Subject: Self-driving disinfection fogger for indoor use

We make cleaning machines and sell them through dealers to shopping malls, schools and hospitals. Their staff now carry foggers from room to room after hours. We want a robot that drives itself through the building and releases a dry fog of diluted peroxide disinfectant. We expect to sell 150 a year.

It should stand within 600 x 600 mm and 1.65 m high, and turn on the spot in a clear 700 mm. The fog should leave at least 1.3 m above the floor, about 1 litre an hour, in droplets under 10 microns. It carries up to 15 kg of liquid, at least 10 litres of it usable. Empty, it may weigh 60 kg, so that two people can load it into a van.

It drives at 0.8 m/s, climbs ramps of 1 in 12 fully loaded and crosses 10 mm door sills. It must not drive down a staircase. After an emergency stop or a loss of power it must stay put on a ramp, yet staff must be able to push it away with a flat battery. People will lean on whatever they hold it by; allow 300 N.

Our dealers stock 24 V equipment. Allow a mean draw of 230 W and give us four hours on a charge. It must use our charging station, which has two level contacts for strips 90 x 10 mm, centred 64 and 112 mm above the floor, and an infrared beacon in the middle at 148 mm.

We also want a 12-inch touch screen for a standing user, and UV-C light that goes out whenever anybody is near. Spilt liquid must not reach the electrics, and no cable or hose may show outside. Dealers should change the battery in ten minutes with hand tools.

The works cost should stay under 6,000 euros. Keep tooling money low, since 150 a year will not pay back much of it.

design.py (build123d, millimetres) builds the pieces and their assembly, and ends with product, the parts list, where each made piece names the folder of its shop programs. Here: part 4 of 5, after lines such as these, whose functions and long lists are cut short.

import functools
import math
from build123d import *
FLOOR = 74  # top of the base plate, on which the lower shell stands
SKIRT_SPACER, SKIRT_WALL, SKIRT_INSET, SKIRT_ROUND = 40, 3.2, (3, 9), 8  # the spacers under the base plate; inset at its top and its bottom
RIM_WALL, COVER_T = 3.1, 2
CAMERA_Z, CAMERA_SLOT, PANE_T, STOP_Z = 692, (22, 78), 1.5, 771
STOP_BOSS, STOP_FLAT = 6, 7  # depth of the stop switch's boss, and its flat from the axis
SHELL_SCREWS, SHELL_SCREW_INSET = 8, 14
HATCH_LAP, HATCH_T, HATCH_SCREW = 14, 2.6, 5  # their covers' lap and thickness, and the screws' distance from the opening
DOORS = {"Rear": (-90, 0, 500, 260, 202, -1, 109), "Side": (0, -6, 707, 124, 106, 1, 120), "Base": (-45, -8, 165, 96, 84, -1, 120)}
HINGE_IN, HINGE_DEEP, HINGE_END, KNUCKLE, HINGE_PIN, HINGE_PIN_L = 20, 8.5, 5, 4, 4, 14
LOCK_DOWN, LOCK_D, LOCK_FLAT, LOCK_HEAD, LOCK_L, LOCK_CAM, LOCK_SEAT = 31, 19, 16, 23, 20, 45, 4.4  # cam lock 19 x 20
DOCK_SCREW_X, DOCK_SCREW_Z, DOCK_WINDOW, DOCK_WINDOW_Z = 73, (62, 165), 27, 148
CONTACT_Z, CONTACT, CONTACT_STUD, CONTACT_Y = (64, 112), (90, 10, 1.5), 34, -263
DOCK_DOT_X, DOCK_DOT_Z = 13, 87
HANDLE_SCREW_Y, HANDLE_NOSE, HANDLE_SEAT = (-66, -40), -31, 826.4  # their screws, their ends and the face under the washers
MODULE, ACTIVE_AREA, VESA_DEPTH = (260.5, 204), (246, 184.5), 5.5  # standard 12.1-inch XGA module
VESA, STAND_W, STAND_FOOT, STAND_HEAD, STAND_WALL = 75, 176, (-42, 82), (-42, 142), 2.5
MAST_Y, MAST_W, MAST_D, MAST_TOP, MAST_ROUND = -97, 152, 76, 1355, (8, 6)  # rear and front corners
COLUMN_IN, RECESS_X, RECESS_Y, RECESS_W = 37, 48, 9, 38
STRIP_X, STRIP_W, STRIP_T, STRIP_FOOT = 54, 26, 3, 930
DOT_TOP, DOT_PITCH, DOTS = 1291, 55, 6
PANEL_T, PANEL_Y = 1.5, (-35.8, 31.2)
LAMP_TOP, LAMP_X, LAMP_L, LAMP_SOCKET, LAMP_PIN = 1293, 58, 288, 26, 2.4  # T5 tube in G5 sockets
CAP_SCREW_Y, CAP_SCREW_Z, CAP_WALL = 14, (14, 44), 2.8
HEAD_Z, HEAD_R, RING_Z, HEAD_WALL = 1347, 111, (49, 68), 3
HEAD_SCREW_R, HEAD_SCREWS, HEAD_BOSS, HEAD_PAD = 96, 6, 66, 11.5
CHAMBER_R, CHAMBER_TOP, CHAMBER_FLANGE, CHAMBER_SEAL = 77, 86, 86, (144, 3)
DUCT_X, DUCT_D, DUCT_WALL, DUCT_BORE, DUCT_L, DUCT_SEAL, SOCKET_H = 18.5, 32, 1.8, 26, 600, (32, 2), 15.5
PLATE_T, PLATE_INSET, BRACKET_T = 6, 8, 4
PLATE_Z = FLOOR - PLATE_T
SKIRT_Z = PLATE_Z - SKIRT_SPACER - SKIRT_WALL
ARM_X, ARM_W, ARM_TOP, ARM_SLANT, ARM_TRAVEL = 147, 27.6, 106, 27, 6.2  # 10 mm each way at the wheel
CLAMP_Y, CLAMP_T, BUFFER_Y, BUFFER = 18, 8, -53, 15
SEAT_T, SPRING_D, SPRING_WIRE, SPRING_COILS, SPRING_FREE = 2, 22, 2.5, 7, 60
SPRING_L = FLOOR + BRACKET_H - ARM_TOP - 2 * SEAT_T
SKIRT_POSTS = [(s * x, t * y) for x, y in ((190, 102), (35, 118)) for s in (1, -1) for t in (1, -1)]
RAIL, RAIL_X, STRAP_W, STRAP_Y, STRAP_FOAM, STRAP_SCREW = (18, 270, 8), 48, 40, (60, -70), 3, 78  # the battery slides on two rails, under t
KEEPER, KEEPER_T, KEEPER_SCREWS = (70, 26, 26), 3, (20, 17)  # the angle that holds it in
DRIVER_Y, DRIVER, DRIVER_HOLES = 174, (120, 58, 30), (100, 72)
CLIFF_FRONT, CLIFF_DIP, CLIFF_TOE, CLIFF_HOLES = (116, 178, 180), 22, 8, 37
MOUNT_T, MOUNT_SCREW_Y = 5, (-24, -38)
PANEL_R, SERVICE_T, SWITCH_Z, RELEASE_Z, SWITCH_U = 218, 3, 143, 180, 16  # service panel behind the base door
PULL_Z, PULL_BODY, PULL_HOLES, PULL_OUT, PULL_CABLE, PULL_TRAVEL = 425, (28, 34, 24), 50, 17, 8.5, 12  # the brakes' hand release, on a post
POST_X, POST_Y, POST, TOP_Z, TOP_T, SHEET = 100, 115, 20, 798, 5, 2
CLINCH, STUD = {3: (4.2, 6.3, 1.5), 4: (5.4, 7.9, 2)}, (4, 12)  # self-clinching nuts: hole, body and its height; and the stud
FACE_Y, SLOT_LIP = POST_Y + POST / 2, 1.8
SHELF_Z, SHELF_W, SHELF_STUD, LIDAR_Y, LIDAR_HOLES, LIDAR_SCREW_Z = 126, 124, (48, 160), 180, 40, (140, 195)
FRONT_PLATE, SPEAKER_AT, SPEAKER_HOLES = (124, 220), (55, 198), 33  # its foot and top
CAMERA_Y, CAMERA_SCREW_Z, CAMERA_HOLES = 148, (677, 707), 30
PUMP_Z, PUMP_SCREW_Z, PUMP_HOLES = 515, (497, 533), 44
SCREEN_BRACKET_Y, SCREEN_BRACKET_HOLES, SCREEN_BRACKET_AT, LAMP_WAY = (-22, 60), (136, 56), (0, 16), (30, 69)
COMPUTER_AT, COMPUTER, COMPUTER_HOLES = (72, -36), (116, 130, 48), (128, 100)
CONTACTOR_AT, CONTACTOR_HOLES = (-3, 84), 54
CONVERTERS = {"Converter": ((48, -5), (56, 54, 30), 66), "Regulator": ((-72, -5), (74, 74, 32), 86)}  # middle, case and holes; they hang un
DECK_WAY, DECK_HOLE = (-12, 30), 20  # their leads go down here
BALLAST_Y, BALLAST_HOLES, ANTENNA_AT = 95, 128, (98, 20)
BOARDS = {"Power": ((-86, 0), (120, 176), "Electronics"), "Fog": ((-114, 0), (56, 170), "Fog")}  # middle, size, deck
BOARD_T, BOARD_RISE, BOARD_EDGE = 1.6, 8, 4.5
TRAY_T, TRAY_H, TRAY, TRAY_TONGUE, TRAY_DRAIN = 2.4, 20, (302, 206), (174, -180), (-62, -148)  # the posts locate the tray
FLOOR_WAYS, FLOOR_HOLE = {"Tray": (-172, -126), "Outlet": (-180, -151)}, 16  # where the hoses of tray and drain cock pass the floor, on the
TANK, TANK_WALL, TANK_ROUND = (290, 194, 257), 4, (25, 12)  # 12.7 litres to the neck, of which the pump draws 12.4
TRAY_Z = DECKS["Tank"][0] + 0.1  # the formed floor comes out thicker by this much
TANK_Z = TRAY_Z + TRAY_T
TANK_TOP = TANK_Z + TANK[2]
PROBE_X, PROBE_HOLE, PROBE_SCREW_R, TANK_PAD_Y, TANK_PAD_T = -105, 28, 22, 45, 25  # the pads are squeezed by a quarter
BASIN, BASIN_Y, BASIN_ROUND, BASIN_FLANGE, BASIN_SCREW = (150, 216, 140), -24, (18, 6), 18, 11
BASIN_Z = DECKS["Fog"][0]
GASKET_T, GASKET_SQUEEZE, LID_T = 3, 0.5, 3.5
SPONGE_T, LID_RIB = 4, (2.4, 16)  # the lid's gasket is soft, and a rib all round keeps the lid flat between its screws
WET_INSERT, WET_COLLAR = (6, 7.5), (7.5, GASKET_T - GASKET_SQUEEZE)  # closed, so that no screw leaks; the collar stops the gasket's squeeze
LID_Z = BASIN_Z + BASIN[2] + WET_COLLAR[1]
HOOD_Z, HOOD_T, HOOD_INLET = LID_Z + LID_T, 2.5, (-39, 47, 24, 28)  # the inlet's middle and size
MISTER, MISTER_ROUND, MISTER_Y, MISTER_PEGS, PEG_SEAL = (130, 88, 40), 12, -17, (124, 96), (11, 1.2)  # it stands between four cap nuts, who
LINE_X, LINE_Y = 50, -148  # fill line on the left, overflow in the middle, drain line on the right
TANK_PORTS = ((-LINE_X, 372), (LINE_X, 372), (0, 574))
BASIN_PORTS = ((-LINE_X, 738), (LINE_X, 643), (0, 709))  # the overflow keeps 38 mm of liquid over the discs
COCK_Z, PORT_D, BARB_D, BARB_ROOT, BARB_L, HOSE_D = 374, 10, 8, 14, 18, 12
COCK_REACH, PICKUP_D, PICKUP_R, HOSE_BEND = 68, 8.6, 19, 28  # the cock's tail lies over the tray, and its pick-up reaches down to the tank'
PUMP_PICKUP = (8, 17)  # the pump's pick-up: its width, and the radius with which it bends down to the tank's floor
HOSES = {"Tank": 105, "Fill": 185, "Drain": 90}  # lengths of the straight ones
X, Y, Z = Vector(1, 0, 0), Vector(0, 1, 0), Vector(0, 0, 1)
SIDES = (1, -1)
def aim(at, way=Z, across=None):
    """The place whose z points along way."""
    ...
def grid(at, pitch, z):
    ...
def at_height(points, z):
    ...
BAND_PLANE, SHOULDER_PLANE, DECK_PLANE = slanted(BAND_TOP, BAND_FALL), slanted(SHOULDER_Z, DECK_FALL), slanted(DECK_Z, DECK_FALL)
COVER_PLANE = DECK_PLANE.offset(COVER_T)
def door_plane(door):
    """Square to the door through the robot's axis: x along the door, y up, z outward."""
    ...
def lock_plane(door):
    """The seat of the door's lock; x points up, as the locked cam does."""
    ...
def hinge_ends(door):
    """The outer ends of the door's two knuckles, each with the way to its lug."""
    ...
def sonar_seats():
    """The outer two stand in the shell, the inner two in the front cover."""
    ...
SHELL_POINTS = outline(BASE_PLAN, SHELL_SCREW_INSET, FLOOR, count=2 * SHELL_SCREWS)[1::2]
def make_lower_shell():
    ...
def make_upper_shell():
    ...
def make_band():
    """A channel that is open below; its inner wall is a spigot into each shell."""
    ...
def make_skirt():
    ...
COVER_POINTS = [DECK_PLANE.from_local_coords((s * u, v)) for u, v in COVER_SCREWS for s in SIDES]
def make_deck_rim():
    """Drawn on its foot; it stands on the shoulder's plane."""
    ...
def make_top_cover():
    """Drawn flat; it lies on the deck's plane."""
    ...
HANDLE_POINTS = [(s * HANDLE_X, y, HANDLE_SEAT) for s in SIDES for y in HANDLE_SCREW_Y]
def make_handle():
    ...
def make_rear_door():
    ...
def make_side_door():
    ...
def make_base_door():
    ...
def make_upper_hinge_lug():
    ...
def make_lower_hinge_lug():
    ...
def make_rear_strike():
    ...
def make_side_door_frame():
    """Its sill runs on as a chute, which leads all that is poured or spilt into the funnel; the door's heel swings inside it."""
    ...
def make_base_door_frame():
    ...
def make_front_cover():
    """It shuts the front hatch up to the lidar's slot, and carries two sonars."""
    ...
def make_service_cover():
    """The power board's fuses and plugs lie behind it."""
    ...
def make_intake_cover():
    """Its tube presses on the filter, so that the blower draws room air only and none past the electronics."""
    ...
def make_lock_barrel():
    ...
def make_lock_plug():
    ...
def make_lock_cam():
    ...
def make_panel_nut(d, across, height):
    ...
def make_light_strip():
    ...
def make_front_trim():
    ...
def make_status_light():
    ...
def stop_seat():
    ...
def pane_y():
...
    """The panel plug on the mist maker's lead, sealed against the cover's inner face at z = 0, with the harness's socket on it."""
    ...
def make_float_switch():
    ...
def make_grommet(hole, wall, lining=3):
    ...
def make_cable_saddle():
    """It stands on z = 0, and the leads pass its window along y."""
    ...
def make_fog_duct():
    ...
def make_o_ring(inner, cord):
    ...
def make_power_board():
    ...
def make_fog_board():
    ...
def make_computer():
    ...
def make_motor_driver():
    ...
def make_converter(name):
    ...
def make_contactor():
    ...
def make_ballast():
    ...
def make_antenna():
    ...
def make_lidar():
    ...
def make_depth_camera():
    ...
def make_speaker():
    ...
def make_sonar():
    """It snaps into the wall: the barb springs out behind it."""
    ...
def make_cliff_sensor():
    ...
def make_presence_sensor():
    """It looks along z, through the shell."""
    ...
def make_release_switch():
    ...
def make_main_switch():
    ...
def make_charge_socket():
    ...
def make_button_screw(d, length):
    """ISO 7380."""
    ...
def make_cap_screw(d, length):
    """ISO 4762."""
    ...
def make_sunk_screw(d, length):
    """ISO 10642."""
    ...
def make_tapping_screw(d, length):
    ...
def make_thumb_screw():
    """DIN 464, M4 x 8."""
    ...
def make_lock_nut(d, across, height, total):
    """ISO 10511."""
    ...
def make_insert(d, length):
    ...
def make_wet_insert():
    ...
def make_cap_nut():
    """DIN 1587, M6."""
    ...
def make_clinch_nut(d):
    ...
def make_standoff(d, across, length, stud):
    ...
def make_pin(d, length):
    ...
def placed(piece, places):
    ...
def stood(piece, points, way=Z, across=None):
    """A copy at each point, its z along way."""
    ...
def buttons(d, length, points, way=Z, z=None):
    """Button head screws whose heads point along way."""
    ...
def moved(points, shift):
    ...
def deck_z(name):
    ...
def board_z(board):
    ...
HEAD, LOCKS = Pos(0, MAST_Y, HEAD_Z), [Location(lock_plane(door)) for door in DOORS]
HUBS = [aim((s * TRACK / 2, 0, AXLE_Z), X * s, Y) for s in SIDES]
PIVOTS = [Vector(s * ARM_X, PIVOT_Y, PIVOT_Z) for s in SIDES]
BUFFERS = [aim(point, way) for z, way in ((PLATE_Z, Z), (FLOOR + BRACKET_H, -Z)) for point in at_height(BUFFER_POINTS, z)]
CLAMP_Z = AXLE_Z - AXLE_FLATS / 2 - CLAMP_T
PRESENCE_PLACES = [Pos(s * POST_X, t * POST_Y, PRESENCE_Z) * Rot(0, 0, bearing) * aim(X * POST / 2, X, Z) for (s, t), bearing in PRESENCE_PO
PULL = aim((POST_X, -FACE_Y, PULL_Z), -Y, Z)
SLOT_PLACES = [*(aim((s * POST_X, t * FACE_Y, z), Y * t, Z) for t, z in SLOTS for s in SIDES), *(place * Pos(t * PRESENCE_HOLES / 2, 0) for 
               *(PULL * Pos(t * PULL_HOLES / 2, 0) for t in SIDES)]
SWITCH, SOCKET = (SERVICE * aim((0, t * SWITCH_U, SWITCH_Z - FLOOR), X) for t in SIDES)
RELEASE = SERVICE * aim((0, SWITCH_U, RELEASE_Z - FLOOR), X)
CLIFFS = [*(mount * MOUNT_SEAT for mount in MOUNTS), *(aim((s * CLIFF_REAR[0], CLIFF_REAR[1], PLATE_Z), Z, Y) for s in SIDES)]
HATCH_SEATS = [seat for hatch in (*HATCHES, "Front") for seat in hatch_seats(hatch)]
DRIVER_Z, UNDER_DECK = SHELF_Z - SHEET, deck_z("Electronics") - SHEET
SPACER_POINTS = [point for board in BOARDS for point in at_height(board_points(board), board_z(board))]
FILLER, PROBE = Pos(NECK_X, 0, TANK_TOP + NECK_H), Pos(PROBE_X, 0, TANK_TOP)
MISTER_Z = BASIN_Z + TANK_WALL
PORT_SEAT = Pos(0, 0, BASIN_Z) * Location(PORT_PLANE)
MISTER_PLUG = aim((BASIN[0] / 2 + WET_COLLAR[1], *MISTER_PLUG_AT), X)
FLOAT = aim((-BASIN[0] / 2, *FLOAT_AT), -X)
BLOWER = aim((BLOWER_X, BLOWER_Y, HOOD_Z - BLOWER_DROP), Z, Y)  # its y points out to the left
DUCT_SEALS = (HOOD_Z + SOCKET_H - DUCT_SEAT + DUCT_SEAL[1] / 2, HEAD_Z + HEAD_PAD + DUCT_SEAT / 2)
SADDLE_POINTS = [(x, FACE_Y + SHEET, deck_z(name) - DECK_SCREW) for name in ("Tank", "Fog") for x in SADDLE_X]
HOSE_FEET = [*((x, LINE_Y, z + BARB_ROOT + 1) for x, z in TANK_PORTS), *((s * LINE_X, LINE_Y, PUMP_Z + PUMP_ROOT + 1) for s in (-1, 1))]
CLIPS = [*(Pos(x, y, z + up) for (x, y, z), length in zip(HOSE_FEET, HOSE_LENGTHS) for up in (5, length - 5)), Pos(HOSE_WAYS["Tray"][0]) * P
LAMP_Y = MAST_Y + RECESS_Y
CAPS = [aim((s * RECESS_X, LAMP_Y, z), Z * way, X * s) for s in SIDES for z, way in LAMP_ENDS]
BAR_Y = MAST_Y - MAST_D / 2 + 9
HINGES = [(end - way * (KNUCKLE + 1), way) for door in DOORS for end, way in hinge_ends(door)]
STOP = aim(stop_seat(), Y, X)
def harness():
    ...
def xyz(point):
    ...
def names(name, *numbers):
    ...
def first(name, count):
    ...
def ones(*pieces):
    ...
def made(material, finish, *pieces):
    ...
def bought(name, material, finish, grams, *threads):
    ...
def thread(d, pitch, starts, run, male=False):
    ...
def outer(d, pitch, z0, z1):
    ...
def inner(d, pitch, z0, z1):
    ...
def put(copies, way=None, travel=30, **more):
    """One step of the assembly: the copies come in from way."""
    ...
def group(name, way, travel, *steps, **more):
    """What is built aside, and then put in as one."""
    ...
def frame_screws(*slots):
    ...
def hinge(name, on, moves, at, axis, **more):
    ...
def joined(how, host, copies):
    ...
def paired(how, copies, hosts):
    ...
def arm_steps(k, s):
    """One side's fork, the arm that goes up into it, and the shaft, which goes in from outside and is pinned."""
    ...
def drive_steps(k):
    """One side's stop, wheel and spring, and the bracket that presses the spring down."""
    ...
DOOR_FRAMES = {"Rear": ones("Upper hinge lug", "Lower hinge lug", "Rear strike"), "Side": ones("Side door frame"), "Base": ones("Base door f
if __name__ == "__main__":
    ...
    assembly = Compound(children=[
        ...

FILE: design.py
        *stood(make_wheel_spring(), [(s * ARM_X, 0, ARM_TOP + SEAT_T) for s in SIDES]),  # Wheel spring
        *stood(make_stop_plate(), at_height(BUFFER_POINTS, PLATE_Z - BRACKET_T)),  # Stop plate
        *buttons(5, 10, STOP_POINTS, -Z, PLATE_Z - BRACKET_T),  # Stop screw
        *placed(make_buffer(), BUFFERS),  # Buffer
        *placed(make_lock_nut(4, 7, 3.2, 5), [buffer * aim((0, 0, -BRACKET_T), -Z) for buffer in BUFFERS]),  # Buffer nut
        *placed(make_hub_stator(), HUBS),  # Hub stator
        *placed(make_hub_brake(), HUBS),  # Hub brake
        *placed(make_hub_winding(), [hub * Rot(turn, 0, 0) for hub in HUBS for turn in (0, 180)]),  # Hub winding
        *placed(make_hub_bearing(), [hub * Pos(0, 0, z) for hub in HUBS for z in HUB_BEARINGS]),  # Hub bearing
        *placed(make_hub_rotor(), HUBS),  # Hub rotor
        *placed(make_tyre(), HUBS),  # Tyre
        *stood(make_axle_clamp(), [(s * ARM_X, 0, CLAMP_Z) for s in SIDES]),  # Axle clamp
        *stood(make_cap_screw(6, 20), [(s * ARM_X, t * CLAMP_Y, CLAMP_Z) for s in SIDES for t in SIDES], -Z),  # Clamp screw
        *stood(make_battery_rail(), [(s * RAIL_X, BATTERY_Y, FLOOR) for s in SIDES]),  # Battery rail
        Pos(0, BATTERY_Y, BATTERY_Z) * make_battery(),  # Battery-1
        Pos(0, BATTERY_REAR, FLOOR) * make_battery_keeper(),  # Battery keeper-1
        *stood(make_thumb_screw(), at_height(KEEPER_POINTS, FLOOR + KEEPER_T)),  # Keeper screw
        *stood(make_strap_pad(), [(0, y, BATTERY_TOP - 0.5) for y in STRAP_Y]),  # Strap pad
        *stood(make_battery_strap(), [(0, y, FLOOR) for y in STRAP_Y]),  # Battery strap
        *buttons(4, 8, STRAP_POINTS, z=FLOOR + SHEET),  # Strap screw
        *placed(make_cliff_mount(), MOUNTS),  # Cliff mount
        *buttons(4, 10, MOUNT_POINTS, z=FLOOR + MOUNT_T),  # Mount screw
        *placed(make_cliff_sensor(), CLIFFS),  # Cliff sensor
        *placed(make_tapping_screw(2.9, 6.5), [place * aim((0, t * CLIFF_HOLES / 2, -1.5), -Z) for place in CLIFFS[:2] for t in SIDES]),  # Front cliff screw
        *buttons(3, 6, CLIFF_POINTS, -Z, PLATE_Z - 1.5),  # Cliff screw
        *stood(make_grommet(15, PLATE_T), at_height(CLIFF_WAYS, PLATE_Z)),  # Plate grommet
        *stood(make_grommet(FLOOR_HOLE, PLATE_T, (FLOOR_HOLE - HOSE_D) / 2), at_height(FLOOR_WAYS.values(), PLATE_Z)),  # Hose grommet
        SERVICE * make_service_panel(),  # Service panel-1
        *buttons(4, 8, SERVICE_POINTS, z=FLOOR + SERVICE_T),  # Service screw
        SWITCH * make_main_switch(),  # Main switch-1
        SWITCH * Pos(0, 0, -SERVICE_T - 4) * make_panel_nut(22, 25, 4),  # Switch nut-1
        SOCKET * make_charge_socket(),  # Charge socket-1
        RELEASE * make_release_switch(),  # Release switch-1
        *placed(make_panel_nut(16, 19, 3), [*(place * Pos(0, 0, -SERVICE_T - 3) for place in (SOCKET, RELEASE)), MISTER_PLUG * Pos(0, 0, SHEET)]),  # Socket nut

        *stood(make_post(), at_height(POST_POINTS, FLOOR)),  # Post
        *buttons(5, 16, POST_POINTS, -Z, PLATE_Z),  # Foot screw
        *placed(make_slot_nut(), [place * Pos(0, 0, -SLOT_LIP) for place in SLOT_PLACES]),  # Slot nut
        *placed(make_button_screw(5, 8), [place * Pos(0, 0, SHEET) for place in SLOT_PLACES]),  # Frame screw
        PULL * make_pull_body(),  # Hand release-1
        PULL * make_pull_handle(),  # Release handle-1
        Location() * make_front_plate(),  # Front plate-1
        *placed(make_pin(*STUD), [*(aim(point, Y) for point in SHELF_POINTS), *(aim(point, -Z) for point in at_height(CONVERTER_POINTS, deck_z("Electronics")))]),  # Sheet stud
        *placed(make_lock_nut(4, 7, 3.2, 5), [*(aim(point, Y) for point in moved(SHELF_POINTS, Y * 3 * SHEET)), *(aim(point, -Z) for point in at_height(CONVERTER_POINTS, UNDER_DECK - SHEET))]),  # Stud nut
        Location() * make_lidar_bracket(),  # Lidar bracket-1
        Location() * make_lidar_roof(),  # Lidar roof-1
        Pos(0, LIDAR_Y, SHELF_Z) * make_lidar(),  # Lidar-1
        *stood(make_sunk_screw(3, 8), LIDAR_POINTS, -Z),  # Lidar screw
        aim((0, DRIVER_Y, DRIVER_Z), -Z, X) * make_motor_driver(),  # Motor driver-1
        *stood(make_clinch_nut(4), DRIVER_POINTS),  # Driver nut
        *buttons(4, 6, DRIVER_POINTS, -Z, DRIVER_Z - SHEET),  # Driver screw
        aim((SPEAKER_AT[0], FACE_Y + SHEET, SPEAKER_AT[1]), Y, X) * make_speaker(),  # Speaker-1
        *stood(make_clinch_nut(3), moved(SPEAKER_POINTS, -Y * SHEET), -Y),  # Speaker nut
        *buttons(3, 6, moved(SPEAKER_POINTS, Y * 2), Y),  # Speaker screw
        Pos(0, 0, deck_z("Electronics")) * make_electronics_deck(),  # Electronics deck-1
        Pos(*COMPUTER_AT, deck_z("Electronics")) * make_computer(),  # Computer-1
        aim((*CONVERTERS["Converter"][0], UNDER_DECK), -Z, X) * make_converter("Converter"),  # Converter-1
        aim((*CONVERTERS["Regulator"][0], UNDER_DECK), -Z, X) * make_converter("Regulator"),  # Regulator-1
        aim((*DECK_WAY, deck_z("Electronics")), -Z) * make_grommet(DECK_HOLE, SHEET),  # Deck grommet-1
        Pos(*CONTACTOR_AT, deck_z("Electronics")) * make_contactor(),  # Contactor-1
        *stood(make_clinch_nut(4), at_height(COMPUTER_POINTS + UNIT_POINTS, deck_z("Electronics") - SHEET), -Z),  # Unit nut
        *buttons(4, 6, COMPUTER_POINTS + UNIT_POINTS, z=deck_z("Electronics") + SHEET),  # Unit screw
        *stood(make_tube(CLINCH[3][0], 3, BOARD_RISE + SHEET), moved(SPACER_POINTS, -Z * (BOARD_RISE + SHEET))),  # Board spacer
        Pos(*BOARDS["Power"][0], board_z("Power")) * make_power_board(),  # Power board-1
        Pos(*BOARDS["Fog"][0], board_z("Fog")) * make_fog_board(),  # Fog board-1
        *buttons(3, 6, moved(SPACER_POINTS, Z * BOARD_T)),  # Board screw

        Pos(0, 0, deck_z("Tank")) * make_tank_deck(),  # Tank deck-1
        Pos(0, 0, TRAY_Z) * make_drip_tray(),  # Drip tray-1

        aim((*TRAY_DRAIN, TRAY_Z), -Z) * make_tray_outlet(),  # Tray outlet-1
        Pos(0, 0, TANK_Z) * make_tank(),  # Tank-1
        *stood(make_elbow(-TANK[1] / 2 - LINE_Y), [(x, -TANK[1] / 2, z) for x, z in TANK_PORTS[1:]], -Y, Z),  # Tank elbow
        aim((TANK_PORTS[0][0], -TANK[1] / 2, TANK_PORTS[0][1]), -Y, Z) * make_pump_elbow(),  # Pump elbow-1
        aim((0, -TANK[1] / 2, COCK_Z), -Y, Z) * make_cock_body(),  # Drain cock-1
        aim((0, -TANK[1] / 2, COCK_Z), -Y, Z) * make_cock_plug(),  # Cock plug-1
        FILLER * make_filler_funnel(),  # Filler funnel-1
        FILLER * make_filler_plug(),  # Filler plug-1
        PROBE * Pos(0, 0, -GASKET_SQUEEZE / 2) * make_probe_gasket(),  # Probe gasket-1
        PROBE * Pos(0, 0, WET_COLLAR[1]) * make_level_probe(),  # Level probe-1
        *stood(make_wet_insert(), at_height(PROBE_POINTS, TANK_TOP)),  # Probe insert
        *buttons(4, 10, PROBE_POINTS, z=TANK_TOP + WET_COLLAR[1] + 4),  # Probe screw
        *stood(make_tank_pad(), [(0, t * TANK_PAD_Y, BASIN_Z - 0.1 - TANK_PAD_T) for t in SIDES]),  # Tank pad
        aim((0, -FACE_Y, PUMP_Z), -Y, X) * make_pump_panel(),  # Pump panel-1
        Pos(-LINE_X, LINE_Y, PUMP_Z) * make_pump(),  # Pump-1
        Pos(LINE_X, LINE_Y, PUMP_Z) * make_return_valve(),  # Return valve-1
        *stood(make_clinch_nut(4), moved(PUMP_POINTS, Y * SHEET), Y),  # Pump nut
        *buttons(4, 8, moved(PUMP_POINTS, -Y * 3), -Y),  # Pump screw
        *stood(make_hose(HOSES["Tank"]), HOSE_FEET[:3]),  # Tank hose
        Pos(HOSE_FEET[3]) * make_hose(HOSES["Fill"]),  # Fill hose-1
        Pos(HOSE_FEET[4]) * make_hose(HOSES["Drain"]),  # Drain hose-1
        Location() * make_laid_hose("Tray"),  # Tray hose-1
        Location() * make_laid_hose("Outlet"),  # Outlet hose-1
        *placed(make_hose_clip(), CLIPS),  # Hose clip
        *stood(make_cable_saddle(), SADDLE_POINTS, Y, X),  # Cable saddle

        Pos(0, 0, BASIN_Z) * make_fog_deck(),  # Fog deck-1
        Pos(0, 0, BASIN_Z) * make_basin(),  # Basin-1
        *stood(make_elbow(BASIN_REAR - LINE_Y), [(x, BASIN_REAR, z) for x, z in BASIN_PORTS], -Y, -Z),  # Basin elbow
        *stood(make_tube(PEG_SEAL[0], 6, PEG_SEAL[1]), at_height(MISTER_POINTS, MISTER_Z)),  # Peg seal
        *stood(make_cap_nut(), at_height(MISTER_POINTS, MISTER_Z + PEG_SEAL[1])),  # Mister peg
        *buttons(6, 12, MISTER_POINTS, -Z, BASIN_Z - SHEET),  # Basin screw
        Pos(0, MISTER_Y, MISTER_Z) * make_mist_maker(),  # Mist maker-1
        PORT_SEAT * Pos(0, 0, (WET_COLLAR[1] - SPONGE_T) / 2) * make_port_gasket(),  # Port gasket-1
        PORT_SEAT * Pos(0, 0, WET_COLLAR[1]) * make_port_cover(),  # Port cover-1
        *placed(make_thumb_screw(), [PORT_SEAT * Pos(x, y, WET_COLLAR[1] + SHEET) for x, y, _ in PORT_HOLES]),  # Port screw
        MISTER_PLUG * make_mister_plug(),  # Mister plug-1
        FLOAT * make_float_switch(),  # Float switch-1
        FLOAT * make_panel_nut(12, 15, 3.5),  # Basin nut-1
        *placed(make_wet_insert(), [*(Pos(point) for point in at_height(LID_POINTS, BASIN_Z + BASIN[2])), *(PORT_SEAT * Pos(point) for point in PORT_HOLES)]),  # Basin insert
        Pos(0, 0, LID_Z - (WET_COLLAR[1] + SPONGE_T) / 2) * make_basin_gasket(),  # Basin gasket-1
        Pos(0, 0, LID_Z) * make_basin_lid(),  # Basin lid-1
        *buttons(4, 10, [point for point in LID_POINTS if point not in HOOD_POINTS], z=HOOD_Z),  # Lid screw
        Pos(0, 0, HOOD_Z) * make_blower_hood(),  # Blower hood-1
        *buttons(4, 12, HOOD_POINTS, z=HOOD_Z + HOOD_T),  # Hood screw
        *stood(make_insert(4, 4), moved(BLOWER_POINTS, Z * HOOD_Z), -X),  # Blower insert
        BLOWER * make_blower_case(),  # Blower-1
        aim(BLOWER.position, -X) * make_blower_wheel(),  # Blower wheel-1
        *buttons(4, 8, moved(BLOWER_POINTS, Z * HOOD_Z - X * 4), -X),  # Blower screw
        aim(BLOWER.position - X * 30, -X) * make_air_filter(),  # Air filter-1
        *stood(make_o_ring(*DUCT_SEAL), [(s * DUCT_X, MAST_Y, z) for z in DUCT_SEALS for s in SIDES]),  # Duct seal
        *stood(make_fog_duct(), [(s * DUCT_X, MAST_Y, HOOD_Z) for s in SIDES]),  # Fog duct
        Location() * make_camera_bracket(),  # Camera bracket-1
        aim((0, CAMERA_Y, CAMERA_Z), Y, X) * make_depth_camera(),  # Depth camera-1
        *buttons(3, 6, CAMERA_POINTS, -Y),  # Camera screw
        *placed(make_presence_sensor(), PRESENCE_PLACES),  # Presence sensor

        Pos(0, 0, TOP_Z) * make_top_plate(),  # Top plate-1
        *buttons(5, 16, POST_POINTS, z=MAST_FOOT),  # Top screw
        Pos(0, BALLAST_Y, MAST_FOOT) * make_ballast(),  # Ballast-1
        Pos(*ANTENNA_AT, MAST_FOOT) * make_antenna(),  # Antenna-1
        Pos(*LAMP_WAY, TOP_Z) * make_grommet(15, TOP_T),  # Top grommet-1
        Pos(0, 0, MAST_FOOT) * make_screen_bracket(),  # Screen bracket-1
        *buttons(4, 6, SCREEN_BRACKET_POINTS + BALLAST_POINTS, z=MAST_FOOT + SHEET),  # Plate screw
        Pos(0, MAST_Y, MAST_FOOT) * make_right_column(),  # Right column-1
        Pos(0, MAST_Y, MAST_FOOT) * make_left_column(),  # Left column-1
        *buttons(5, 16, PORT_POINTS, -Z, TOP_Z),  # Mast screw
        *stood(make_mast_panel(), [(0, MAST_Y + y + PANEL_T / 2, MAST_FOOT) for y in PANEL_Y], -Y, X),  # Mast panel
        *stood(make_led_bar(), [(s * STRIP_X, BAR_Y, DOT_TOP) for s in SIDES], -Y, X),  # LED bar
        *stood(make_mast_strip(), [(s * STRIP_X, MAST_Y - MAST_D / 2 + STRIP_T, STRIP_FOOT) for s in SIDES], -Y, X),  # Mast strip
        *placed(make_grommet(12, 3), [cap * aim((0, 0, CAP_H / 2), -X) for cap in CAPS]),  # Mast grommet
        *stood(make_uv_tube(), [(s * LAMP_X, LAMP_Y, LAMP_TOP - LAMP_SOCKET - LAMP_L / 2) for s in SIDES]),  # UV tube
        *placed(make_lamp_socket(), [cap * Pos(LAMP_X - RECESS_X, 0) * Rot(180, 0, 0) for cap in CAPS]),  # Lamp socket
        *placed(make_lamp_cap(), CAPS),  # Lamp cap
        *placed(make_sunk_screw(3, 30), [cap * aim((MAST_W / 2 - RECESS_X - 1, t * CAP_SCREW_Y, z), X) for cap in CAPS for t in SIDES for z in CAP_SCREW_Z]),  # Cap screw
        Location() * make_mast_collar(),  # Mast collar-1
        *buttons(4, 8, COLLAR_POINTS, Y),  # Collar screw
        HEAD * make_head_bowl(),  # Head bowl-1
        *buttons(5, 16, PORT_POINTS, z=HEAD_Z + HEAD_PAD),  # Bowl screw
        HEAD * make_fog_chamber(),  # Fog chamber-1
        HEAD * Pos(0, 0, CHAMBER_TOP - 4) * make_o_ring(*CHAMBER_SEAL),  # Chamber seal-1
        HEAD * make_outlet_cap(),  # Outlet cap-1
        *placed(make_fog_outlet(), [HEAD * place for place in OUTLET_PLACES]),  # Fog outlet
        HEAD * make_head_ring(),  # Head ring-1
        HEAD * make_head_lid(),  # Head lid-1
        *stood(make_tapping_screw(3.5, 16), moved(HEAD_POINTS, HEAD.position), -Z),  # Head screw

        Location() * make_lower_shell(),  # Lower shell-1
        *stood(make_insert(4, 4), SHELL_POINTS, -Z),  # Shell insert
        *buttons(4, 10, SHELL_POINTS, -Z, PLATE_Z),  # Shell screw
        Location() * make_band(),  # Band-1
        Location() * make_upper_shell(),  # Upper shell-1
        Location() * make_rear_door(),  # Rear door-1
        Location() * make_side_door(),  # Side door-1
        Location() * make_base_door(),  # Base door-1
        Location() * make_upper_hinge_lug(),  # Upper hinge lug-1
        Location() * make_lower_hinge_lug(),  # Lower hinge lug-1
        Location() * make_rear_strike(),  # Rear strike-1
        Location() * make_side_door_frame(),  # Side door frame-1
        Location() * make_base_door_frame(),  # Base door frame-1
        Location() * make_service_cover(),  # Service cover-1
        Location() * make_intake_cover(),  # Intake cover-1
        Location() * make_front_cover(),  # Front cover-1
        *placed(make_insert(3, 4), [aim(point - normal * 0.1, normal) for point, normal in HATCH_SEATS]),  # Hatch insert
        *placed(make_button_screw(3, 6), [aim(point + normal * (HATCH_T - 0.4), normal) for point, normal in HATCH_SEATS]),  # Hatch screw
        *placed(make_pin(HINGE_PIN, HINGE_PIN_L), [aim(*pin) for pin in HINGES]),  # Hinge pin
        *placed(make_lock_barrel(), LOCKS),  # Lock barrel
        *placed(make_lock_plug(), LOCKS),  # Lock plug
        *placed(make_lock_cam(), LOCKS),  # Lock cam
        *placed(make_button_screw(4, 6), [lock * aim((0, 0, -LOCK_L - 2.2), -Z) for lock in LOCKS]),  # Cam screw
        *placed(make_panel_nut(LOCK_D, 22, 3), [lock * Pos(0, 0, -LOCK_SEAT - 3) for lock in LOCKS]),  # Lock nut
        *placed(make_sonar(), [aim(*seat) for seat in sonar_seats()]),  # Sonar
        Location() * make_light_strip(),  # Light strip-1
        Location() * make_status_light(),  # Status light-1
        Location() * make_front_trim(),  # Front trim-1
        Location() * make_front_bezel(),  # Front bezel-1
        aim((0, pane_y(), CAMERA_Z), -Y, X) * make_camera_pane(),  # Camera pane-1
        STOP * make_stop_body(),  # Stop switch-1
        STOP * make_stop_head(),  # Stop button-1
        STOP * Pos(0, 0, -STOP_BOSS - 3) * make_panel_nut(16, 18, 3),  # Stop nut-1
        Location() * make_handle(),  # Handle-1
        *stood(make_tube(12, 6.4, 1.6), HANDLE_POINTS),  # Handle washer
        *buttons(6, 30, HANDLE_POINTS, z=HANDLE_SEAT + 1.6),  # Handle screw
        Location(SHOULDER_PLANE) * make_deck_rim(),  # Deck rim-1
        *stood(make_insert(3, 4), COVER_POINTS, DECK_PLANE.z_dir),  # Rim insert
        Location(DECK_PLANE) * make_top_cover(),  # Top cover-1
        *buttons(3, 6, moved(COVER_POINTS, DECK_PLANE.z_dir * COVER_T), DECK_PLANE.z_dir),  # Cover screw
        Location(COVER_PLANE) * make_screen_stand(),  # Screen stand-1
        Location(SCREEN_PLANE) * make_screen_housing(),  # Screen housing-1
        Location(SCREEN_PLANE) * make_touch_display(),  # Touch display-1
        *placed(make_button_screw(4, 10), [Location(SCREEN_PLANE) * aim(point, -Z) for point in at_height(VESA_POINTS, -STAND_WALL)]),  # Display screw
        *placed(make_clinch_nut(4), [aim((math.copysign(SCREEN_BRACKET_X - SHEET, x), y, z), -X * x) for x, y, z in STAND_POINTS]),  # Stand nut
        *placed(make_button_screw(4, 8), [aim(point, X * point[0]) for point in STAND_POINTS]),  # Stand screw
        *stood(make_standoff(4, 7, SKIRT_SPACER, 8), at_height(SKIRT_POSTS, PLATE_Z), -Z),  # Skirt spacer
        Location() * make_skirt(),  # Skirt-1
        *buttons(4, 8, SKIRT_POSTS, -Z, SKIRT_Z),  # Skirt screw
        Location() * make_dock_plate(),  # Dock plate-1
        *stood(make_charging_contact(), [(0, CONTACT_Y, z) for z in CONTACT_Z], -Y, X),  # Charging contact
        *stood(make_pin(3, 8), moved(STUD_POINTS, -Y * CONTACT[2]), Y),  # Contact stud
        *stood(make_panel_nut(3, 5.5, 2.4), moved(STUD_POINTS, Y * (DOCK_BACK - CONTACT_Y)), Y, X),  # Contact nut
        aim((0, DOCK_BACK, DOCK_WINDOW_Z), -Y, X) * make_dock_sensor(),  # Dock sensor-1
        *stood(make_cap_screw(2.5, 12), DOT_POINTS, -Y),  # Sensor screw
        *stood(make_insert(3, 4), dock_seats(), -Y),  # Dock insert
        *buttons(3, 16, DOCK_POINTS[:2], -Y),  # Lower dock screw
        *buttons(3, 10, DOCK_POINTS[2:], -Y),  # Upper dock screw
    ])

    CASTOR, HUB = "plate castor, swivelling, rubber wheel 50 x 20, holes 48 x 48, 40 kg", "brushless hub motor 6.5 inch, 24 V 150 W, 5 N m, with Hall sensors, 1024-line encoder and spring-applied brake 5 N m, 24 V 8 W, with hand release"
    LOCK, COCK, FAN = "cylinder cam lock 19 x 20, quarter turn", "drain cock 8 mm with pick-up bend, HDPE, weld-on", "radial blower 75 x 30 with brushless motor, 24 V 7 W"
    STOP_UNIT, PULL_UNIT = "emergency stop button 16 mm, latching, 2 NC, 24 V 5 A", "pull handle for two Bowden cables, with return spring"
    WET = "closed threaded insert M4 with collar, knurled, stainless steel 316"
    # Every screw in a metal thread that has no nylon-insert nut is set with thread locker
    STANDARD = {"ISO7380 M3x6": ("Cliff screw", "Speaker screw", "Board screw", "Camera screw", "Cover screw", "Hatch screw"), "ISO7380 M3x10": ("Upper dock screw",),
                "ISO7380 M3x16": ("Lower dock screw",), "ISO7380 M4x6": ("Driver screw", "Unit screw", "Plate screw", "Cam screw"),
                "ISO7380 M4x8": ("Strap screw", "Service screw", "Pump screw", "Blower screw", "Collar screw", "Stand screw", "Skirt screw"),
                "ISO7380 M4x10": ("Display screw", "Seat screw", "Mount screw", "Shell screw"), "ISO7380 M4x10 A4": ("Lid screw", "Probe screw"), "ISO7380 M4x12 A4": ("Hood screw",),
                "ISO7380 M5x8": ("Frame screw",), "ISO7380 M5x10": ("Bracket screw", "Stop screw"), "ISO7380 M5x12": ("Fork screw",), "ISO7380 M5x16": ("Foot screw", "Top screw", "Mast screw", "Bowl screw"),
                "ISO7380 M6x8": ("Castor bolt",), "ISO7380 M6x12 A4": ("Basin screw",), "ISO7380 M6x30": ("Handle screw",), "ISO4762 M6x20": ("Clamp screw",), "ISO4762 M2.5x12": ("Sensor screw",),
                "ISO10642 M3x8": ("Lidar screw",), "ISO10642 M3x30": ("Cap screw",), "TAPPING 3.5x16": ("Head screw",), "TAPPING 2.9x6.5": ("Front cliff screw",),
                "ISO10511 M4": ("Buffer nut", "Stud nut"), "ISO4032 M3": ("Contact nut",), "ISO7089 M6": ("Handle washer",),
                "CLINCH M3": ("Speaker nut",), "CLINCH M4": ("Driver nut", "Unit nut", "Pump nut", "Stand nut"), "STANDOFF M3x10": ("Board spacer",), "STUD M3x8": ("Contact stud",), "STUD M4x12": ("Sheet stud",),
                "INSERT M3x4": ("Rim insert", "Dock insert", "Hatch insert"), "INSERT M4x4": ("Blower insert", "Shell insert"),
                "ISO2338 4x10": ("Fork dowel",), "ISO2338 4x14": ("Hinge pin",), "ORING 32x2": ("Duct seal",), "ORING 144x3": ("Chamber seal",)}
    SIDE_NAMES, HOSE_COPIES = ((1, 1, "right"), (2, -1, "left")), [*first("Tank hose", 3), *ones("Fill hose", "Drain hose", "Tray hose", "Outlet hose")]
    DOOR_LIST = list(enumerate(DOORS, 1))

    product = {
        "name": "Autonomous dry-fog disinfection robot",
        "yearly": 150,
        "pieces": {
            **made("PA6", "white paint", "Lower shell", "Upper shell"),
            **made("ABS", "#8c8e90 plastic", "Skirt"),
            **made("ABS", "silver paint", "Deck rim"),
            **made("ABS", "black plastic", "Band", "Top cover", "Mast strip", "Battery rail"),
            **made("PA12", "white paint", "Handle", "Side door", "Base door", "Dock plate", "Outlet cap", "Head lid", "Service cover", "Intake cover", "Front cover"),
            **made("ABS", "white paint", "Rear door", "Lamp cap", "Head bowl"),
            **made("PA12", "black paint", "Front bezel", "Front trim", "Screen stand"),
            **made("PA12", "silver paint", "Head ring", "Mast collar", "Screen housing"),
            **made("PA12", "white plastic", "Upper hinge lug", "Lower hinge lug", "Rear strike", "Side door frame", "Base door frame", "Blower hood", "Cliff mount"),
            **made("mild steel S235", "dark grey paint", "Base plate", "Drive bracket", "Stop plate", "Top plate"),
            **made("steel C45", "zinc steel", "Pivot shaft"),
            **made("stainless steel 316", "stainless steel", "Port cover"),
            **made("structural steel S355", "zinc steel", "Axle clamp"),
            **made("steel DC01", "zinc steel", "Electronics deck", "Tank deck", "Fog deck", "Battery strap", "Battery keeper", "Service panel", "Front plate", "Lidar bracket", "Lidar roof", "Camera bracket", "Pump panel", "Screen bracket"),
            **made("aluminium 6061-T6", "aluminium", "Wheel arm"),
            **made("aluminium 6063-T6", "aluminium", "Post", "Pivot fork"),
            **made("aluminium 6063-T6", "white paint", "Right column", "Left column"),
            **made("aluminium 5052-H32", "#d9d9dc paint", "Mast panel"),
            **made("spring steel", "zinc steel", "Wheel spring"),
            **made("brass C260", "nickel", "Charging contact"),
            **made("acetal (POM)", "black plastic", "Spring seat"),
            **made("acrylic", "#202428 plastic", "Camera pane"),
            **made("HDPE", "#e6e6de plastic", "Tank", "Basin", "Drip tray", "Filler funnel"),
            **made("PP", "white plastic", "Basin lid", "Fog duct", "Fog chamber"),
            **made("PVC", "white plastic", "Fog outlet"),
            **made("silicone", "#b5483a plastic", "Probe gasket"),
            **made("foam", "#b5483a plastic", "Basin gasket", "Port gasket"),
            **made("foam", "#303030 plastic", "Strap pad", "Tank pad", "Air filter"),
            **made("FR4", "green", "Power board", "Fog board"),
            **{piece: {"bought": size} for size, pieces in STANDARD.items() for piece in pieces},
            "Castor plate": bought(CASTOR, "zinc steel", "zinc steel", 86),
            "Castor fork": bought(CASTOR, "zinc steel", "zinc steel", 93),
            "Castor wheel": bought(CASTOR, "rubber", "grey", 33),
            "Hub stator": bought(HUB, "steel", "steel", 1050),
            "Hub brake": bought(HUB, "steel", "blackened steel", 350),
            "Hub winding": bought(HUB, "copper", "copper", 130),
            "Hub bearing": bought(HUB, "steel", "steel", 39),
            "Hub rotor": bought(HUB, "aluminium", "dark grey paint", 1000),
            "Tyre": bought(HUB, "rubber", "black rubber", 400),
            "Pivot bush": bought("flanged plain bush 10 x 12 x 6, flange 18, plastic", "acetal (POM)", "#d8c98a plastic", 1),
            "Arm pin": bought("roll pin 4 x 20, slotted, ISO 8752", "spring steel", "oiled spring steel", 1.2),
            "Buffer": bought("rubber stop buffer 15 x 15, stud M4 x 10", "rubber", "black rubber", 6, outer(4, 0.7, 0, -10)),
            "Slot nut": bought("sliding nut with spring ball for profile 20, slot 6, M5", "steel", "zinc steel", 2, inner(5, 0.8, 1, -3.2)),
            "Skirt spacer": bought("brass spacer M4 x 40 with stud", "brass", "brass", 15, outer(4, 0.7, 0, -8), inner(4, 0.7, SKIRT_SPACER, SKIRT_SPACER - 8)),
            **{piece: bought(WET, "stainless steel 316", "stainless steel", 2, inner(4, 0.7, WET_COLLAR[1], 2 - WET_INSERT[1])) for piece in ("Basin insert", "Probe insert")},
            "Battery": bought("lithium-ion battery pack 25.2 V 40 Ah, 7S8P, with protection board, thermistor, CAN, and fuses of 40 A and 10 A at its power and charging sockets", "steel", "#27508c paint", 5200),
            "Keeper screw": bought("knurled thumb screw M4 x 8, DIN 464", "steel", "zinc steel", 8, outer(4, 0.7, 0, -8)),
            "Port screw": bought("knurled thumb screw M4 x 8, DIN 464, A4", "stainless steel 316", "stainless steel", 8, outer(4, 0.7, 0, -8)),
            "Motor driver": bought("dual brushless servo driver 20 to 36 V, 2 x 15 A, CAN", "aluminium", "black paint", 430),
            "Computer": bought("fanless navigation computer 12 V 25 W, with inertial unit, Wi-Fi, CAN and audio amplifier", "aluminium", "dark grey paint", 850),
            "Converter": bought("DC-DC converter 18 to 36 V in, 12 V 6 A out", "aluminium", "aluminium", 150),
            "Regulator": bought("buck-boost DC-DC converter 18 to 36 V in, 24 V 10 A out, current limited", "aluminium", "aluminium", 290),
            "Contactor": bought("DC contactor, two poles of 50 A, coil 24 V 3 W", "PA6-GF30", "black plastic", 190),
            "Ballast": bought("electronic ballast 24 V for two UV-C tubes of 8 W", "aluminium", "aluminium", 110),
            "Antenna": bought("Wi-Fi stub antenna 2.4 and 5 GHz, stud M6", "ABS", "black plastic", 10, outer(6, 1, 0, -7)),
            "Lidar": bought("2D laser scanner 25 m, 12 V 3 W", "PC", "black plastic", 190, thread(3, 0.5, grid((0, 0), (LIDAR_HOLES, LIDAR_HOLES), 0), Z * 7)),
            "Depth camera": bought("stereo depth camera 90 x 25 x 25, USB 5 V 3 W", "aluminium", "dark grey paint", 75, thread(3, 0.5, [(0, t * CAMERA_HOLES / 2, 0) for t in SIDES], Z * 5)),
            "Speaker": bought("loudspeaker 40 x 40, 4 ohm 3 W", "steel", "black paint", 40),
            "Sonar": bought("ultrasonic range sensor 18 mm, snap-in, one signal wire, 5 V", "ABS", "white plastic", 10),
            "Cliff sensor": bought("infrared time-of-flight distance sensor 2 to 130 cm, 5 V", "ABS", "black plastic", 5),
            "Presence sensor": bought("radar presence sensor 24 GHz, 120 degrees, 5 m, 24 V 0.5 W, with a 1 A contact that opens on presence or fault", "ABS", "white plastic", 14),
            "Dock sensor": bought("infrared docking receiver with time-of-flight ranger, 60 degrees, 2 m, 5 V", "ABS", "black plastic", 25, thread(2.5, 0.45, [(s * DOCK_DOT_X, DOCK_DOT_Z - DOCK_WINDOW_Z, 0) for s in SIDES], -Z * 8)),
            "Main switch": bought("latching main switch 22 mm, 32 V 40 A", "PA6-GF30", "red plastic", 40, outer(22, 1, 0, -12)),
            "Switch nut": bought("panel nut M22 x 1", "brass", "nickel", 5, inner(22, 1, 0, 4)),
            "Charge socket": bought("round charging socket 16 mm, 2 pins, 48 V 10 A", "zinc", "nickel", 12, outer(16, 1, 0, -9.5)),
            "Release switch": bought("momentary push button 16 mm, 1 NO, 24 V 3 A", "PA6", "yellow plastic", 14, outer(16, 1, 0, -12)),
            "Hand release": bought(PULL_UNIT, "PA6-GF30", "black plastic", 40),
            "Release handle": bought(PULL_UNIT, "steel", "red paint", 25),
            "Socket nut": bought("panel nut M16 x 1, 19 across flats", "brass", "nickel", 3, inner(16, 1, 0, 3)),
            "Stop switch": bought(STOP_UNIT, "PA6", "yellow plastic", 12, outer(16, 1, 0, -12)),
            "Stop button": bought(STOP_UNIT, "PC", "#c0281e plastic", 7),
            "Stop nut": bought("panel nut M16 x 1, 18 across flats", "brass", "nickel", 2, inner(16, 1, 0, 3)),
            "Lock barrel": bought(LOCK, "zinc die-cast", "chrome", 21, outer(LOCK_D, 1, 0, -LOCK_L)),
            "Lock plug": bought(LOCK, "zinc die-cast", "zinc steel", 17, inner(4, 0.7, -LOCK_L - 2.1, -LOCK_L + 4.9)),
            "Lock cam": bought("straight cam 45 for a cam lock", "zinc steel", "zinc steel", 11),
            "Lock nut": bought("panel nut M19 x 1", "zinc steel", "zinc steel", 3, inner(LOCK_D, 1, 0, 3)),
            "Touch display": bought("touch display 12.1 inch, 12 V 8 W, VESA 75", "glass", "#14161a plastic", 900, thread(4, 0.7, at_height(VESA_POINTS, 2.5), Z * VESA_DEPTH)),
            "Light strip": bought("flexible LED strip in a TPU sleeve, 16 wide, blue, 24 V 5 W", "TPU", "#2f7dff plastic", 45),
            "Status light": bought("flexible LED strip in a TPU sleeve, 11 wide, blue, 24 V 1 W", "TPU", "#2f7dff plastic", 5),
            "LED bar": bought("LED bar with six emitters, 24 V 2 W", "aluminium", "#3a3d44 plastic", 45),
            "UV tube": bought("UV-C lamp T5 8 W, 288 mm, G5", "glass", "#dfe6ea plastic", 28),
            "Lamp socket": bought("lamp socket G5, twist lock, snap-in", "PBT-GF30", "white plastic", 10),
            "Tank elbow": bought("weld-on elbow for 8 mm hose, long, HDPE", "HDPE", "white plastic", 9),
            "Pump elbow": bought("weld-on elbow for 8 mm hose, long, with pick-up bend, HDPE", "HDPE", "white plastic", 10),
            "Basin elbow": bought("weld-on elbow for 8 mm hose, short, HDPE", "HDPE", "white plastic", 5),
            "Tray outlet": bought("weld-on tail for 8 mm hose, HDPE", "HDPE", "white plastic", 2),
            "Drain cock": bought(COCK, "HDPE", "white plastic", 19),
            "Cock plug": bought(COCK, "HDPE", "red plastic", 4),
            "Filler plug": bought("vented plug 28 mm, silicone", "silicone", "#2f6fb5 plastic", 14),
            "Level probe": bought("float level probe 240 mm, PP, two reed contacts, 24 V", "PP", "white plastic", 45),
            "Float switch": bought("float switch M12, PP, with sealing flange, 24 V", "PP", "white plastic", 12, outer(12, 1.5, -TANK_WALL, 10)),
            "Mister plug": bought("panel plug 16 mm with cable socket, 2 pins, 12 A, IP68, PA6", "PA6", "black plastic", 18, outer(16, 1, 0, 9)),
            "Peg seal": bought("bonded sealing washer M6, stainless steel 316 with FKM", "stainless steel 316", "stainless steel", 0.6),
            "Mister peg": bought("cap nut M6, DIN 1587, stainless steel 316", "stainless steel 316", "stainless steel", 4.8, inner(6, 1, 0, 7.2)),
            "Basin nut": bought("lock nut M12 x 1.5, PA6", "PA6", "grey plastic", 1, inner(12, 1.5, 0, 3.5)),

            "Pump": bought("diaphragm pump 24 V 10 W, 1 l/min, PP and FKM, with strainer", "PP", "black plastic", 190),
            "Return valve": bought("solenoid valve 24 V 5 W, normally open, PP and FKM, 8 mm tails", "PP", "black plastic", 120),
            "Mist maker": bought("ultrasonic mist maker, six 20 mm discs, 1.7 MHz, 24 V 110 W, with dry-run cut-out", "stainless steel 316", "stainless steel", 950),
            "Blower": bought(FAN, "PBT-GF30", "black plastic", 70),
            "Blower wheel": bought(FAN, "PBT-GF30", "black plastic", 20),
            **{f"{name} hose": {**bought(f"silicone hose 8 x 12, {length} long", "silicone", "#e8e4d8 plastic", round(0.075 * length)), "tube": HOSE_D}
               for name, length in (*HOSES.items(), *((name, round(hose_way(name).length)) for name in HOSE_WAYS))},
            "Plate grommet": bought("push-in cable grommet for a 15 mm hole in 6 mm plate, EPDM", "rubber", "black rubber", 1),
            "Hose grommet": bought("push-in grommet for a 16 mm hole in 6 mm plate, bore 12, EPDM", "rubber", "black rubber", 1),
            "Deck grommet": bought("push-in cable grommet for a 20 mm hole in 2 mm sheet, EPDM", "rubber", "black rubber", 1),
            "Top grommet": bought("push-in cable grommet for a 15 mm hole in 5 mm plate, EPDM", "rubber", "black rubber", 1),
            "Mast grommet": bought("push-in cable grommet for a 12 mm hole in 3 mm plate, EPDM", "rubber", "black rubber", 1),
            "Cable saddle": bought("self-adhesive cable saddle 34 x 16, nylon", "PA6", "white plastic", 2),
            "Hose clip": bought("ear clip 12 mm, stainless steel", "stainless steel 304", "stainless steel", 2),
        },
        "bodies": {
            "frame": [],
            **{f"{side} arm": [*names("Wheel arm", k), *names("Axle clamp", k), *names("Spring seat", k), *names("Seat screw", k), *names("Hub stator", k), *names("Hub brake", k), *names("Arm pin", k),
                               *(copy for name in ("Clamp screw", "Hub winding", "Hub bearing") for copy in names(name, 2 * k - 1, 2 * k)), *names("Pivot shaft", k)] for k, _, side in SIDE_NAMES},
            **{f"{side} wheel": [f"Hub rotor-{k}", f"Tyre-{k}"] for k, _, side in SIDE_NAMES},
            **{f"{part} {k}": [f"Castor {part}-{k}"] for part in ("fork", "wheel") for k in range(1, 5)},
            **{f"{door.lower()} door": [f"{door} door-1", f"Lock barrel-{k}", f"Lock nut-{k}"] for k, door in DOOR_LIST},
            **{f"{door.lower()} lock": [f"Lock plug-{k}", f"Lock cam-{k}", f"Cam screw-{k}"] for k, door in DOOR_LIST},
            "blower wheel": ["Blower wheel-1"], "cock plug": ["Cock plug-1"], "filler plug": ["Filler plug-1"], "stop button": ["Stop button-1"], "release handle": ["Release handle-1"],
        },
        "joins": [
            *paired("press", first("Pivot bush", 4), names("Pivot fork", 1, 1, 2, 2)), *joined("press", "Base plate-1", first("Fork dowel", 4)),
            *paired("press", first("Arm pin", 2), first("Wheel arm", 2)), *paired("press", first("Arm pin", 2), first("Pivot shaft", 2)),
            *paired("glue", first("Strap pad", 2), first("Battery strap", 2)), *joined("glue", "Base plate-1", first("Battery rail", 2)), *joined("glue", "Fog deck-1", first("Tank pad", 2)),
            *joined("weld", "Tank-1", [*first("Tank elbow", 2), *ones("Pump elbow", "Drain cock", "Filler funnel")]), *joined("weld", "Basin-1", first("Basin elbow", 3)), ["Tray outlet-1", "Drip tray-1", "weld"],
            *paired("clamp", first("Hose clip", len(CLIPS)), [hose for hose in HOSE_COPIES[:-2] for _ in SIDES] + HOSE_COPIES[-2:]),
            *paired("press", HOSE_COPIES, ["Pump elbow-1", *first("Tank elbow", 2), *ones("Pump", "Return valve", "Tray outlet", "Drain cock")]),
            *joined("press", "Basin-1", first("Basin insert", len(LID_POINTS + PORT_HOLES))), *joined("press", "Tank-1", first("Probe insert", 3)), *joined("press", "Blower hood-1", first("Blower insert", 2)),
            *joined("press", "Lower shell-1", [*first("Shell insert", SHELL_SCREWS), *names("Dock insert", 3, 4), *names("Hatch insert", 1, 2, 3, 4, 9, 10, 11, 12)]), *joined("press", "Skirt-1", first("Dock insert", 2)),
            *joined("press", "Upper shell-1", names("Hatch insert", 5, 6, 7, 8)),
            *joined("press", "Deck rim-1", first("Rim insert", 4)),
            *joined("press", "Electronics deck-1", [*first("Unit nut", 6), *first("Board spacer", 6), *names("Sheet stud", 3, 4, 5, 6)]), *joined("press", "Fog deck-1", names("Board spacer", *range(7, 13))),
            *joined("press", "Front plate-1", [*first("Speaker nut", 4), *first("Sheet stud", 2)]), *joined("press", "Lidar bracket-1", first("Driver nut", 4)),
            *joined("press", "Pump panel-1", first("Pump nut", 4)), *joined("press", "Screen bracket-1", first("Stand nut", 4)),
            *paired("press", first("Contact stud", 4), names("Charging contact", 1, 1, 2, 2)),
            ["Air filter-1", "Blower-1", "glue"], *paired("glue", first("Cable saddle", 4), ones("Tank deck", "Tank deck", "Fog deck", "Fog deck")),
            *joined("snap", "Base plate-1", [*first("Plate grommet", 2), *first("Hose grommet", 2)]), ["Top grommet-1", "Top plate-1", "snap"], ["Deck grommet-1", "Electronics deck-1", "snap"],
            *paired("snap", first("Mast grommet", 4), [f"{side} column-1" for side in ("Right", "Left") for _ in LAMP_ENDS]),
            *joined("rests", "Basin lid-1", first("Fog duct", 2)), *joined("rests", "Top plate-1", first("Mast panel", 2)),  # sockets and grooves guide them
            ["Drip tray-1", "Tank deck-1", "rests"],  # no screw pierces it: the posts locate it, and the tank and its pads hold it down
            ["Mist maker-1", "Basin-1", "rests"],  # between its pegs
            *(join for name in ("LED bar", "Mast strip") for join in paired("glue", first(name, 2), ones("Right column", "Left column"))),
            *paired("snap", first("Lamp socket", 4), first("Lamp cap", 4)), *joined("glue", "Outlet cap-1", first("Fog outlet", 4)),
            *joined("snap", "Lower shell-1", names("Sonar", 1, 4)), *joined("snap", "Front cover-1", names("Sonar", 2, 3)),
            *joined("glue", "Lower shell-1", ones("Band", "Upper hinge lug", "Lower hinge lug", "Rear strike", "Base door frame", "Light strip", "Status light", "Front trim")),
            *joined("glue", "Upper shell-1", ones("Side door frame", "Deck rim", "Front bezel")), ["Camera pane-1", "Front bezel-1", "glue"],
            *paired("glue", first("Hinge pin", 6), [frame for frames in DOOR_FRAMES.values() for frame in (2 * frames)[:2]]),
        ],
        "joints": [
            *(hinge(f"{side} suspension", "frame", f"{side} arm", PIVOTS[k - 1], X, range=[-ARM_TRAVEL, ARM_TRAVEL]) for k, _, side in SIDE_NAMES),
            *(hinge(f"{side} wheel", f"{side} arm", f"{side} wheel", HUBS[k - 1].position, -X) for k, _, side in SIDE_NAMES),
            *(hinge(f"castor swivel {k}", "frame", f"fork {k}", point, Z) for k, point in enumerate(CASTORS, 1)),
            *(hinge(f"castor wheel {k}", f"fork {k}", f"wheel {k}", CASTOR_AXLE + point, -X) for k, point in enumerate(CASTORS, 1)),
            *(hinge(f"{door.lower()} door", "frame", f"{door.lower()} door", hinge_ends(door)[0][0], hinge_ends(door)[0][1] * DOORS[door][5], range=[0, DOORS[door][6]],
                    after={f"{door.lower()} lock": 90}, holds_by="hand") for door in DOORS),
            *(hinge(f"{door.lower()} lock", f"{door.lower()} door", f"{door.lower()} lock", lock_plane(door).origin, lock_plane(door).z_dir, range=[0, 90],
                    holds_by=[f"Lock plug-{k}", f"Lock barrel-{k}"]) for k, door in DOOR_LIST),
            hinge("blower", "frame", "blower wheel", BLOWER.position, -X),
            hinge("drain cock", "frame", "cock plug", (0, -TANK[1] / 2 - 30, COCK_Z), Z, range=[0, 90], holds_by=["Cock plug-1", "Drain cock-1"]),
            {"name": "filler plug", "type": "slide", "on": "frame", "moves": "filler plug", "at": xyz(FILLER.position), "axis": [0, 0, 1], "range": [0, 60], "comes_out": True,  # then it clears the sill
             "holds_by": "hand", "after": {"side lock": 90, "side door": DOORS["Side"][6]}},
            {"name": "stop button", "type": "slide", "on": "frame", "moves": "stop button", "at": xyz(stop_seat()), "axis": [0, -1, 0], "range": [0, 4], "holds_by": ["Stop button-1", "Stop switch-1"]},
            {"name": "hand release", "type": "slide", "on": "frame", "moves": "release handle", "at": xyz((PULL * Pos(0, 0, PULL_OUT)).position), "axis": [0, 0, 1], "range": [0, PULL_TRAVEL],
             "holds_by": ["Release handle-1", "Hand release-1"]},
        ],
        "stops": [{"joint": f"{side} suspension", "at": way * ARM_TRAVEL, "between": [f"Wheel arm-{k}", f"Buffer-{k + 1 - way}"]} for k, _, side in SIDE_NAMES for way in SIDES],
        "springs": [{"copy": f"Wheel spring-{k}", "from": [f"{side} arm", [s * ARM_X, 0, ARM_TOP + SEAT_T]], "to": ["frame", [s * ARM_X, 0, ARM_TOP + SEAT_T + SPRING_L]]} for k, s, side in SIDE_NAMES],
        "rolls": {"along": [0, 1, 0], "wheels": [*([f"{side} wheel", f"Tyre-{k}"] for k, _, side in SIDE_NAMES), *([f"castor wheel {k}", f"Castor wheel-{k}"] for k in range(1, 5))]},
        "drives": [*({"joint": f"{side} wheel", "by": [f"Hub stator-{k}", f"Hub rotor-{k}"], "rated": 5, "peak": 12, "speed": 558, "brake": True} for k, _, side in SIDE_NAMES),
                   {"joint": "blower", "by": ["Blower-1", "Blower wheel-1"], "rated": 0.01, "peak": 0.02, "speed": 21000}],
        "tools": [{"on": "Tank-1", "at": [0, 0, TANK_Z + TANK[2] / 2], "payload_kg": 15}],  # the liquid in tank and basin
        "carries": [{"on": ["Tank-1"], "newtons": 150}],
        # Supply rails
        #   Pack, 21 to 29.4 V, 30 A, in single cores of 4 mm2: battery and its own 40 A fuse > main switch > power board and its 30 A fuse.
        #     It is charged at 6 A from the socket or the dock's contacts, in 1 mm2, through a 7.5 A fuse on the board and its own of 10 A.
        #     Socket and contacts each have a blocking diode, so neither is ever live from the pack, and the controller reads the voltage on both.
        #   Drives, pack voltage, 15 A and 25 A at peak, in single cores of 4 mm2: power board > the contactor's first pole > motor driver (both hub motors, each lead with phases, Hall sensors, encoder and brake).
        #   24 V, 2.5 A, from the power board's own converter: both blue lights, and the stop loop: stop button > the contactor's coil and both brakes' coils, each with its own switch on the board.
        #     No current reaches a brake past the stop button. The release button only asks the controller, which then opens the brakes for a minute, warns, and shuts them at 0.5 m/s.
        #     Without supply the hand release opens both brakes, for as long as it is pulled.
        #   Fog, 24 V, 6.5 A, in 2 x 1.5 mm2: 10 A fuse on the power board > the contactor's second pole > regulator > fog board.
        #     Its switches feed mist maker (2 x 1 mm2), pump, return valve, blower, ballast (both UV tubes) and LED bars; it reads the level probe and the float switch.
        #     The ballast is fed through the contacts of all four presence sensors, so the tubes burn only while the robot stands with nobody near.
        #   12 V, 6 A: 5 A fuse on the power board > converter (2 x 0.75 mm2) > computer > lidar, depth camera, display, speaker and antenna.
        #   5 V, 1 A, on each board: its controller and the buffer that drives its switches' gates; on the power board also four sonars, four cliff sensors and the dock sensor, whose ranger watches the way astern.
        #   CAN links computer, power board, motor driver, fog board and battery. Every lead but the single cores holds its return.
        "cables": harness(),
        "order": [
            put("Base plate-1"),
            put(first("Fork dowel", 4), -Z), *arm_steps(1, 1), *arm_steps(2, -1), *drive_steps(1), *drive_steps(2),
            *(put([f"Castor {part}-{k}" for part in ("plate", "fork", "wheel")], -Z, 30) for k in range(1, 5)),
            put(first("Castor bolt", 16), -Z, 70),
            put(first("Battery rail", 2), Z), *(step for k in (1, 2) for step in group(f"strap {k}", Z, 100, put(f"Battery strap-{k}"), put(f"Strap pad-{k}", -Z))), put(first("Strap screw", 4), Z),
            put(names("Cliff sensor", 3, 4), -Z), put(first("Cliff screw", 4), -Z), put([*first("Plate grommet", 2), *first("Hose grommet", 2)], -Z),
            *group("service", Z, 100, put("Service panel-1"), put(ones("Main switch", "Charge socket", "Release switch"), door_plane("Base").z_dir, 50),
                   put(["Switch nut-1", *first("Socket nut", 2)], -door_plane("Base").z_dir, 50)),
            put(first("Service screw", 2), Z),
            put(first("Post", 4), Z), put(first("Foot screw", 4), -Z),
            *(put(f"Slot nut-{k}", Z, round(TOP_Z + 10 - place.position.Z)) for k, place in sorted(enumerate(SLOT_PLACES, 1), key=lambda slot: slot[1].position.Z)),
            *group("front plate", Y, 60, put("Front plate-1"), put([*first("Speaker nut", 4), *first("Sheet stud", 2)], -Y), put("Speaker-1", Y), put(first("Speaker screw", 4), Y)), *frame_screws(6, 7),
            *(step for k, look in enumerate((-Plane(place).z_dir for place in CLIFFS[:2]), 1)
              for step in group(f"cliff {k}", Z, 30, put(f"Cliff mount-{k}"), put(f"Cliff sensor-{k}", look), put(names("Front cliff screw", 2 * k - 1, 2 * k), look))), put(first("Mount screw", 4), Z),
            *group("electronics", Z, 600, put("Electronics deck-1"), put([*first("Unit nut", 6), *first("Board spacer", 6)], -Z), put([*names("Sheet stud", 3, 4, 5, 6), "Deck grommet-1"], Z),
                   put(ones("Converter", "Regulator"), -Z), put(names("Stud nut", 3, 4, 5, 6), -Z),
                   put(ones("Computer", "Contactor"), Z), put(first("Unit screw", 6), Z), put("Power board-1", Z), put(first("Board screw", 6), Z)), *frame_screws(0, 1),
            put("Tank deck-1", Z, 500), *frame_screws(2, 3),
            *group("tray", Z, 500, put("Drip tray-1"), put("Tray outlet-1", -Z)),
            put("Hose clip-11", -Z), put("Tray hose-1", in_place="threaded"),
            *group("tank", Z, 480, put("Tank-1"), put(first("Tank elbow", 2), -Y),
                   put("Pump elbow-1", -Y, turn={"at": [TANK_PORTS[0][0], -TANK[1] / 2, TANK_PORTS[0][1] - PUMP_PICKUP[1]], "axis": [1, 0, 0], "angle": 90}),
                   put(ones("Drain cock", "Cock plug"), -Y, turn={"at": [0, -TANK[1] / 2, COCK_Z - PICKUP_R], "axis": [1, 0, 0], "angle": 90}), put("Filler funnel-1", Z), put("Filler plug-1", Z),
                   put(first("Probe insert", 3), Z), put("Probe gasket-1", Z),
                   put("Level probe-1", Z, 260), put(first("Probe screw", 3), Z), put(first("Tank hose", 3), Z), put(names("Hose clip", 1, 3, 5), Z, 110), put(names("Hose clip", 2, 4, 6), Z)),
            put("Hose clip-12", -X), put("Outlet hose-1", in_place="threaded"),
            put(ones("Hand release", "Release handle"), -Y), put(names("Frame screw", len(SLOT_PLACES) - 1, len(SLOT_PLACES)), -Y, 15),
            *group("pump", None, 0, put("Pump panel-1"), put(first("Pump nut", 4), Y), put(ones("Pump", "Return valve"), -Y), put(first("Pump screw", 4), -Y), path=[[0, 0, BARB_L + 1], [0, -100, 0]]), *frame_screws(10, 11),
            put(ones("Fill hose", "Drain hose"), Z), put(names("Hose clip", 7, 9), Z, 200), put(names("Hose clip", 8, 10), Z),
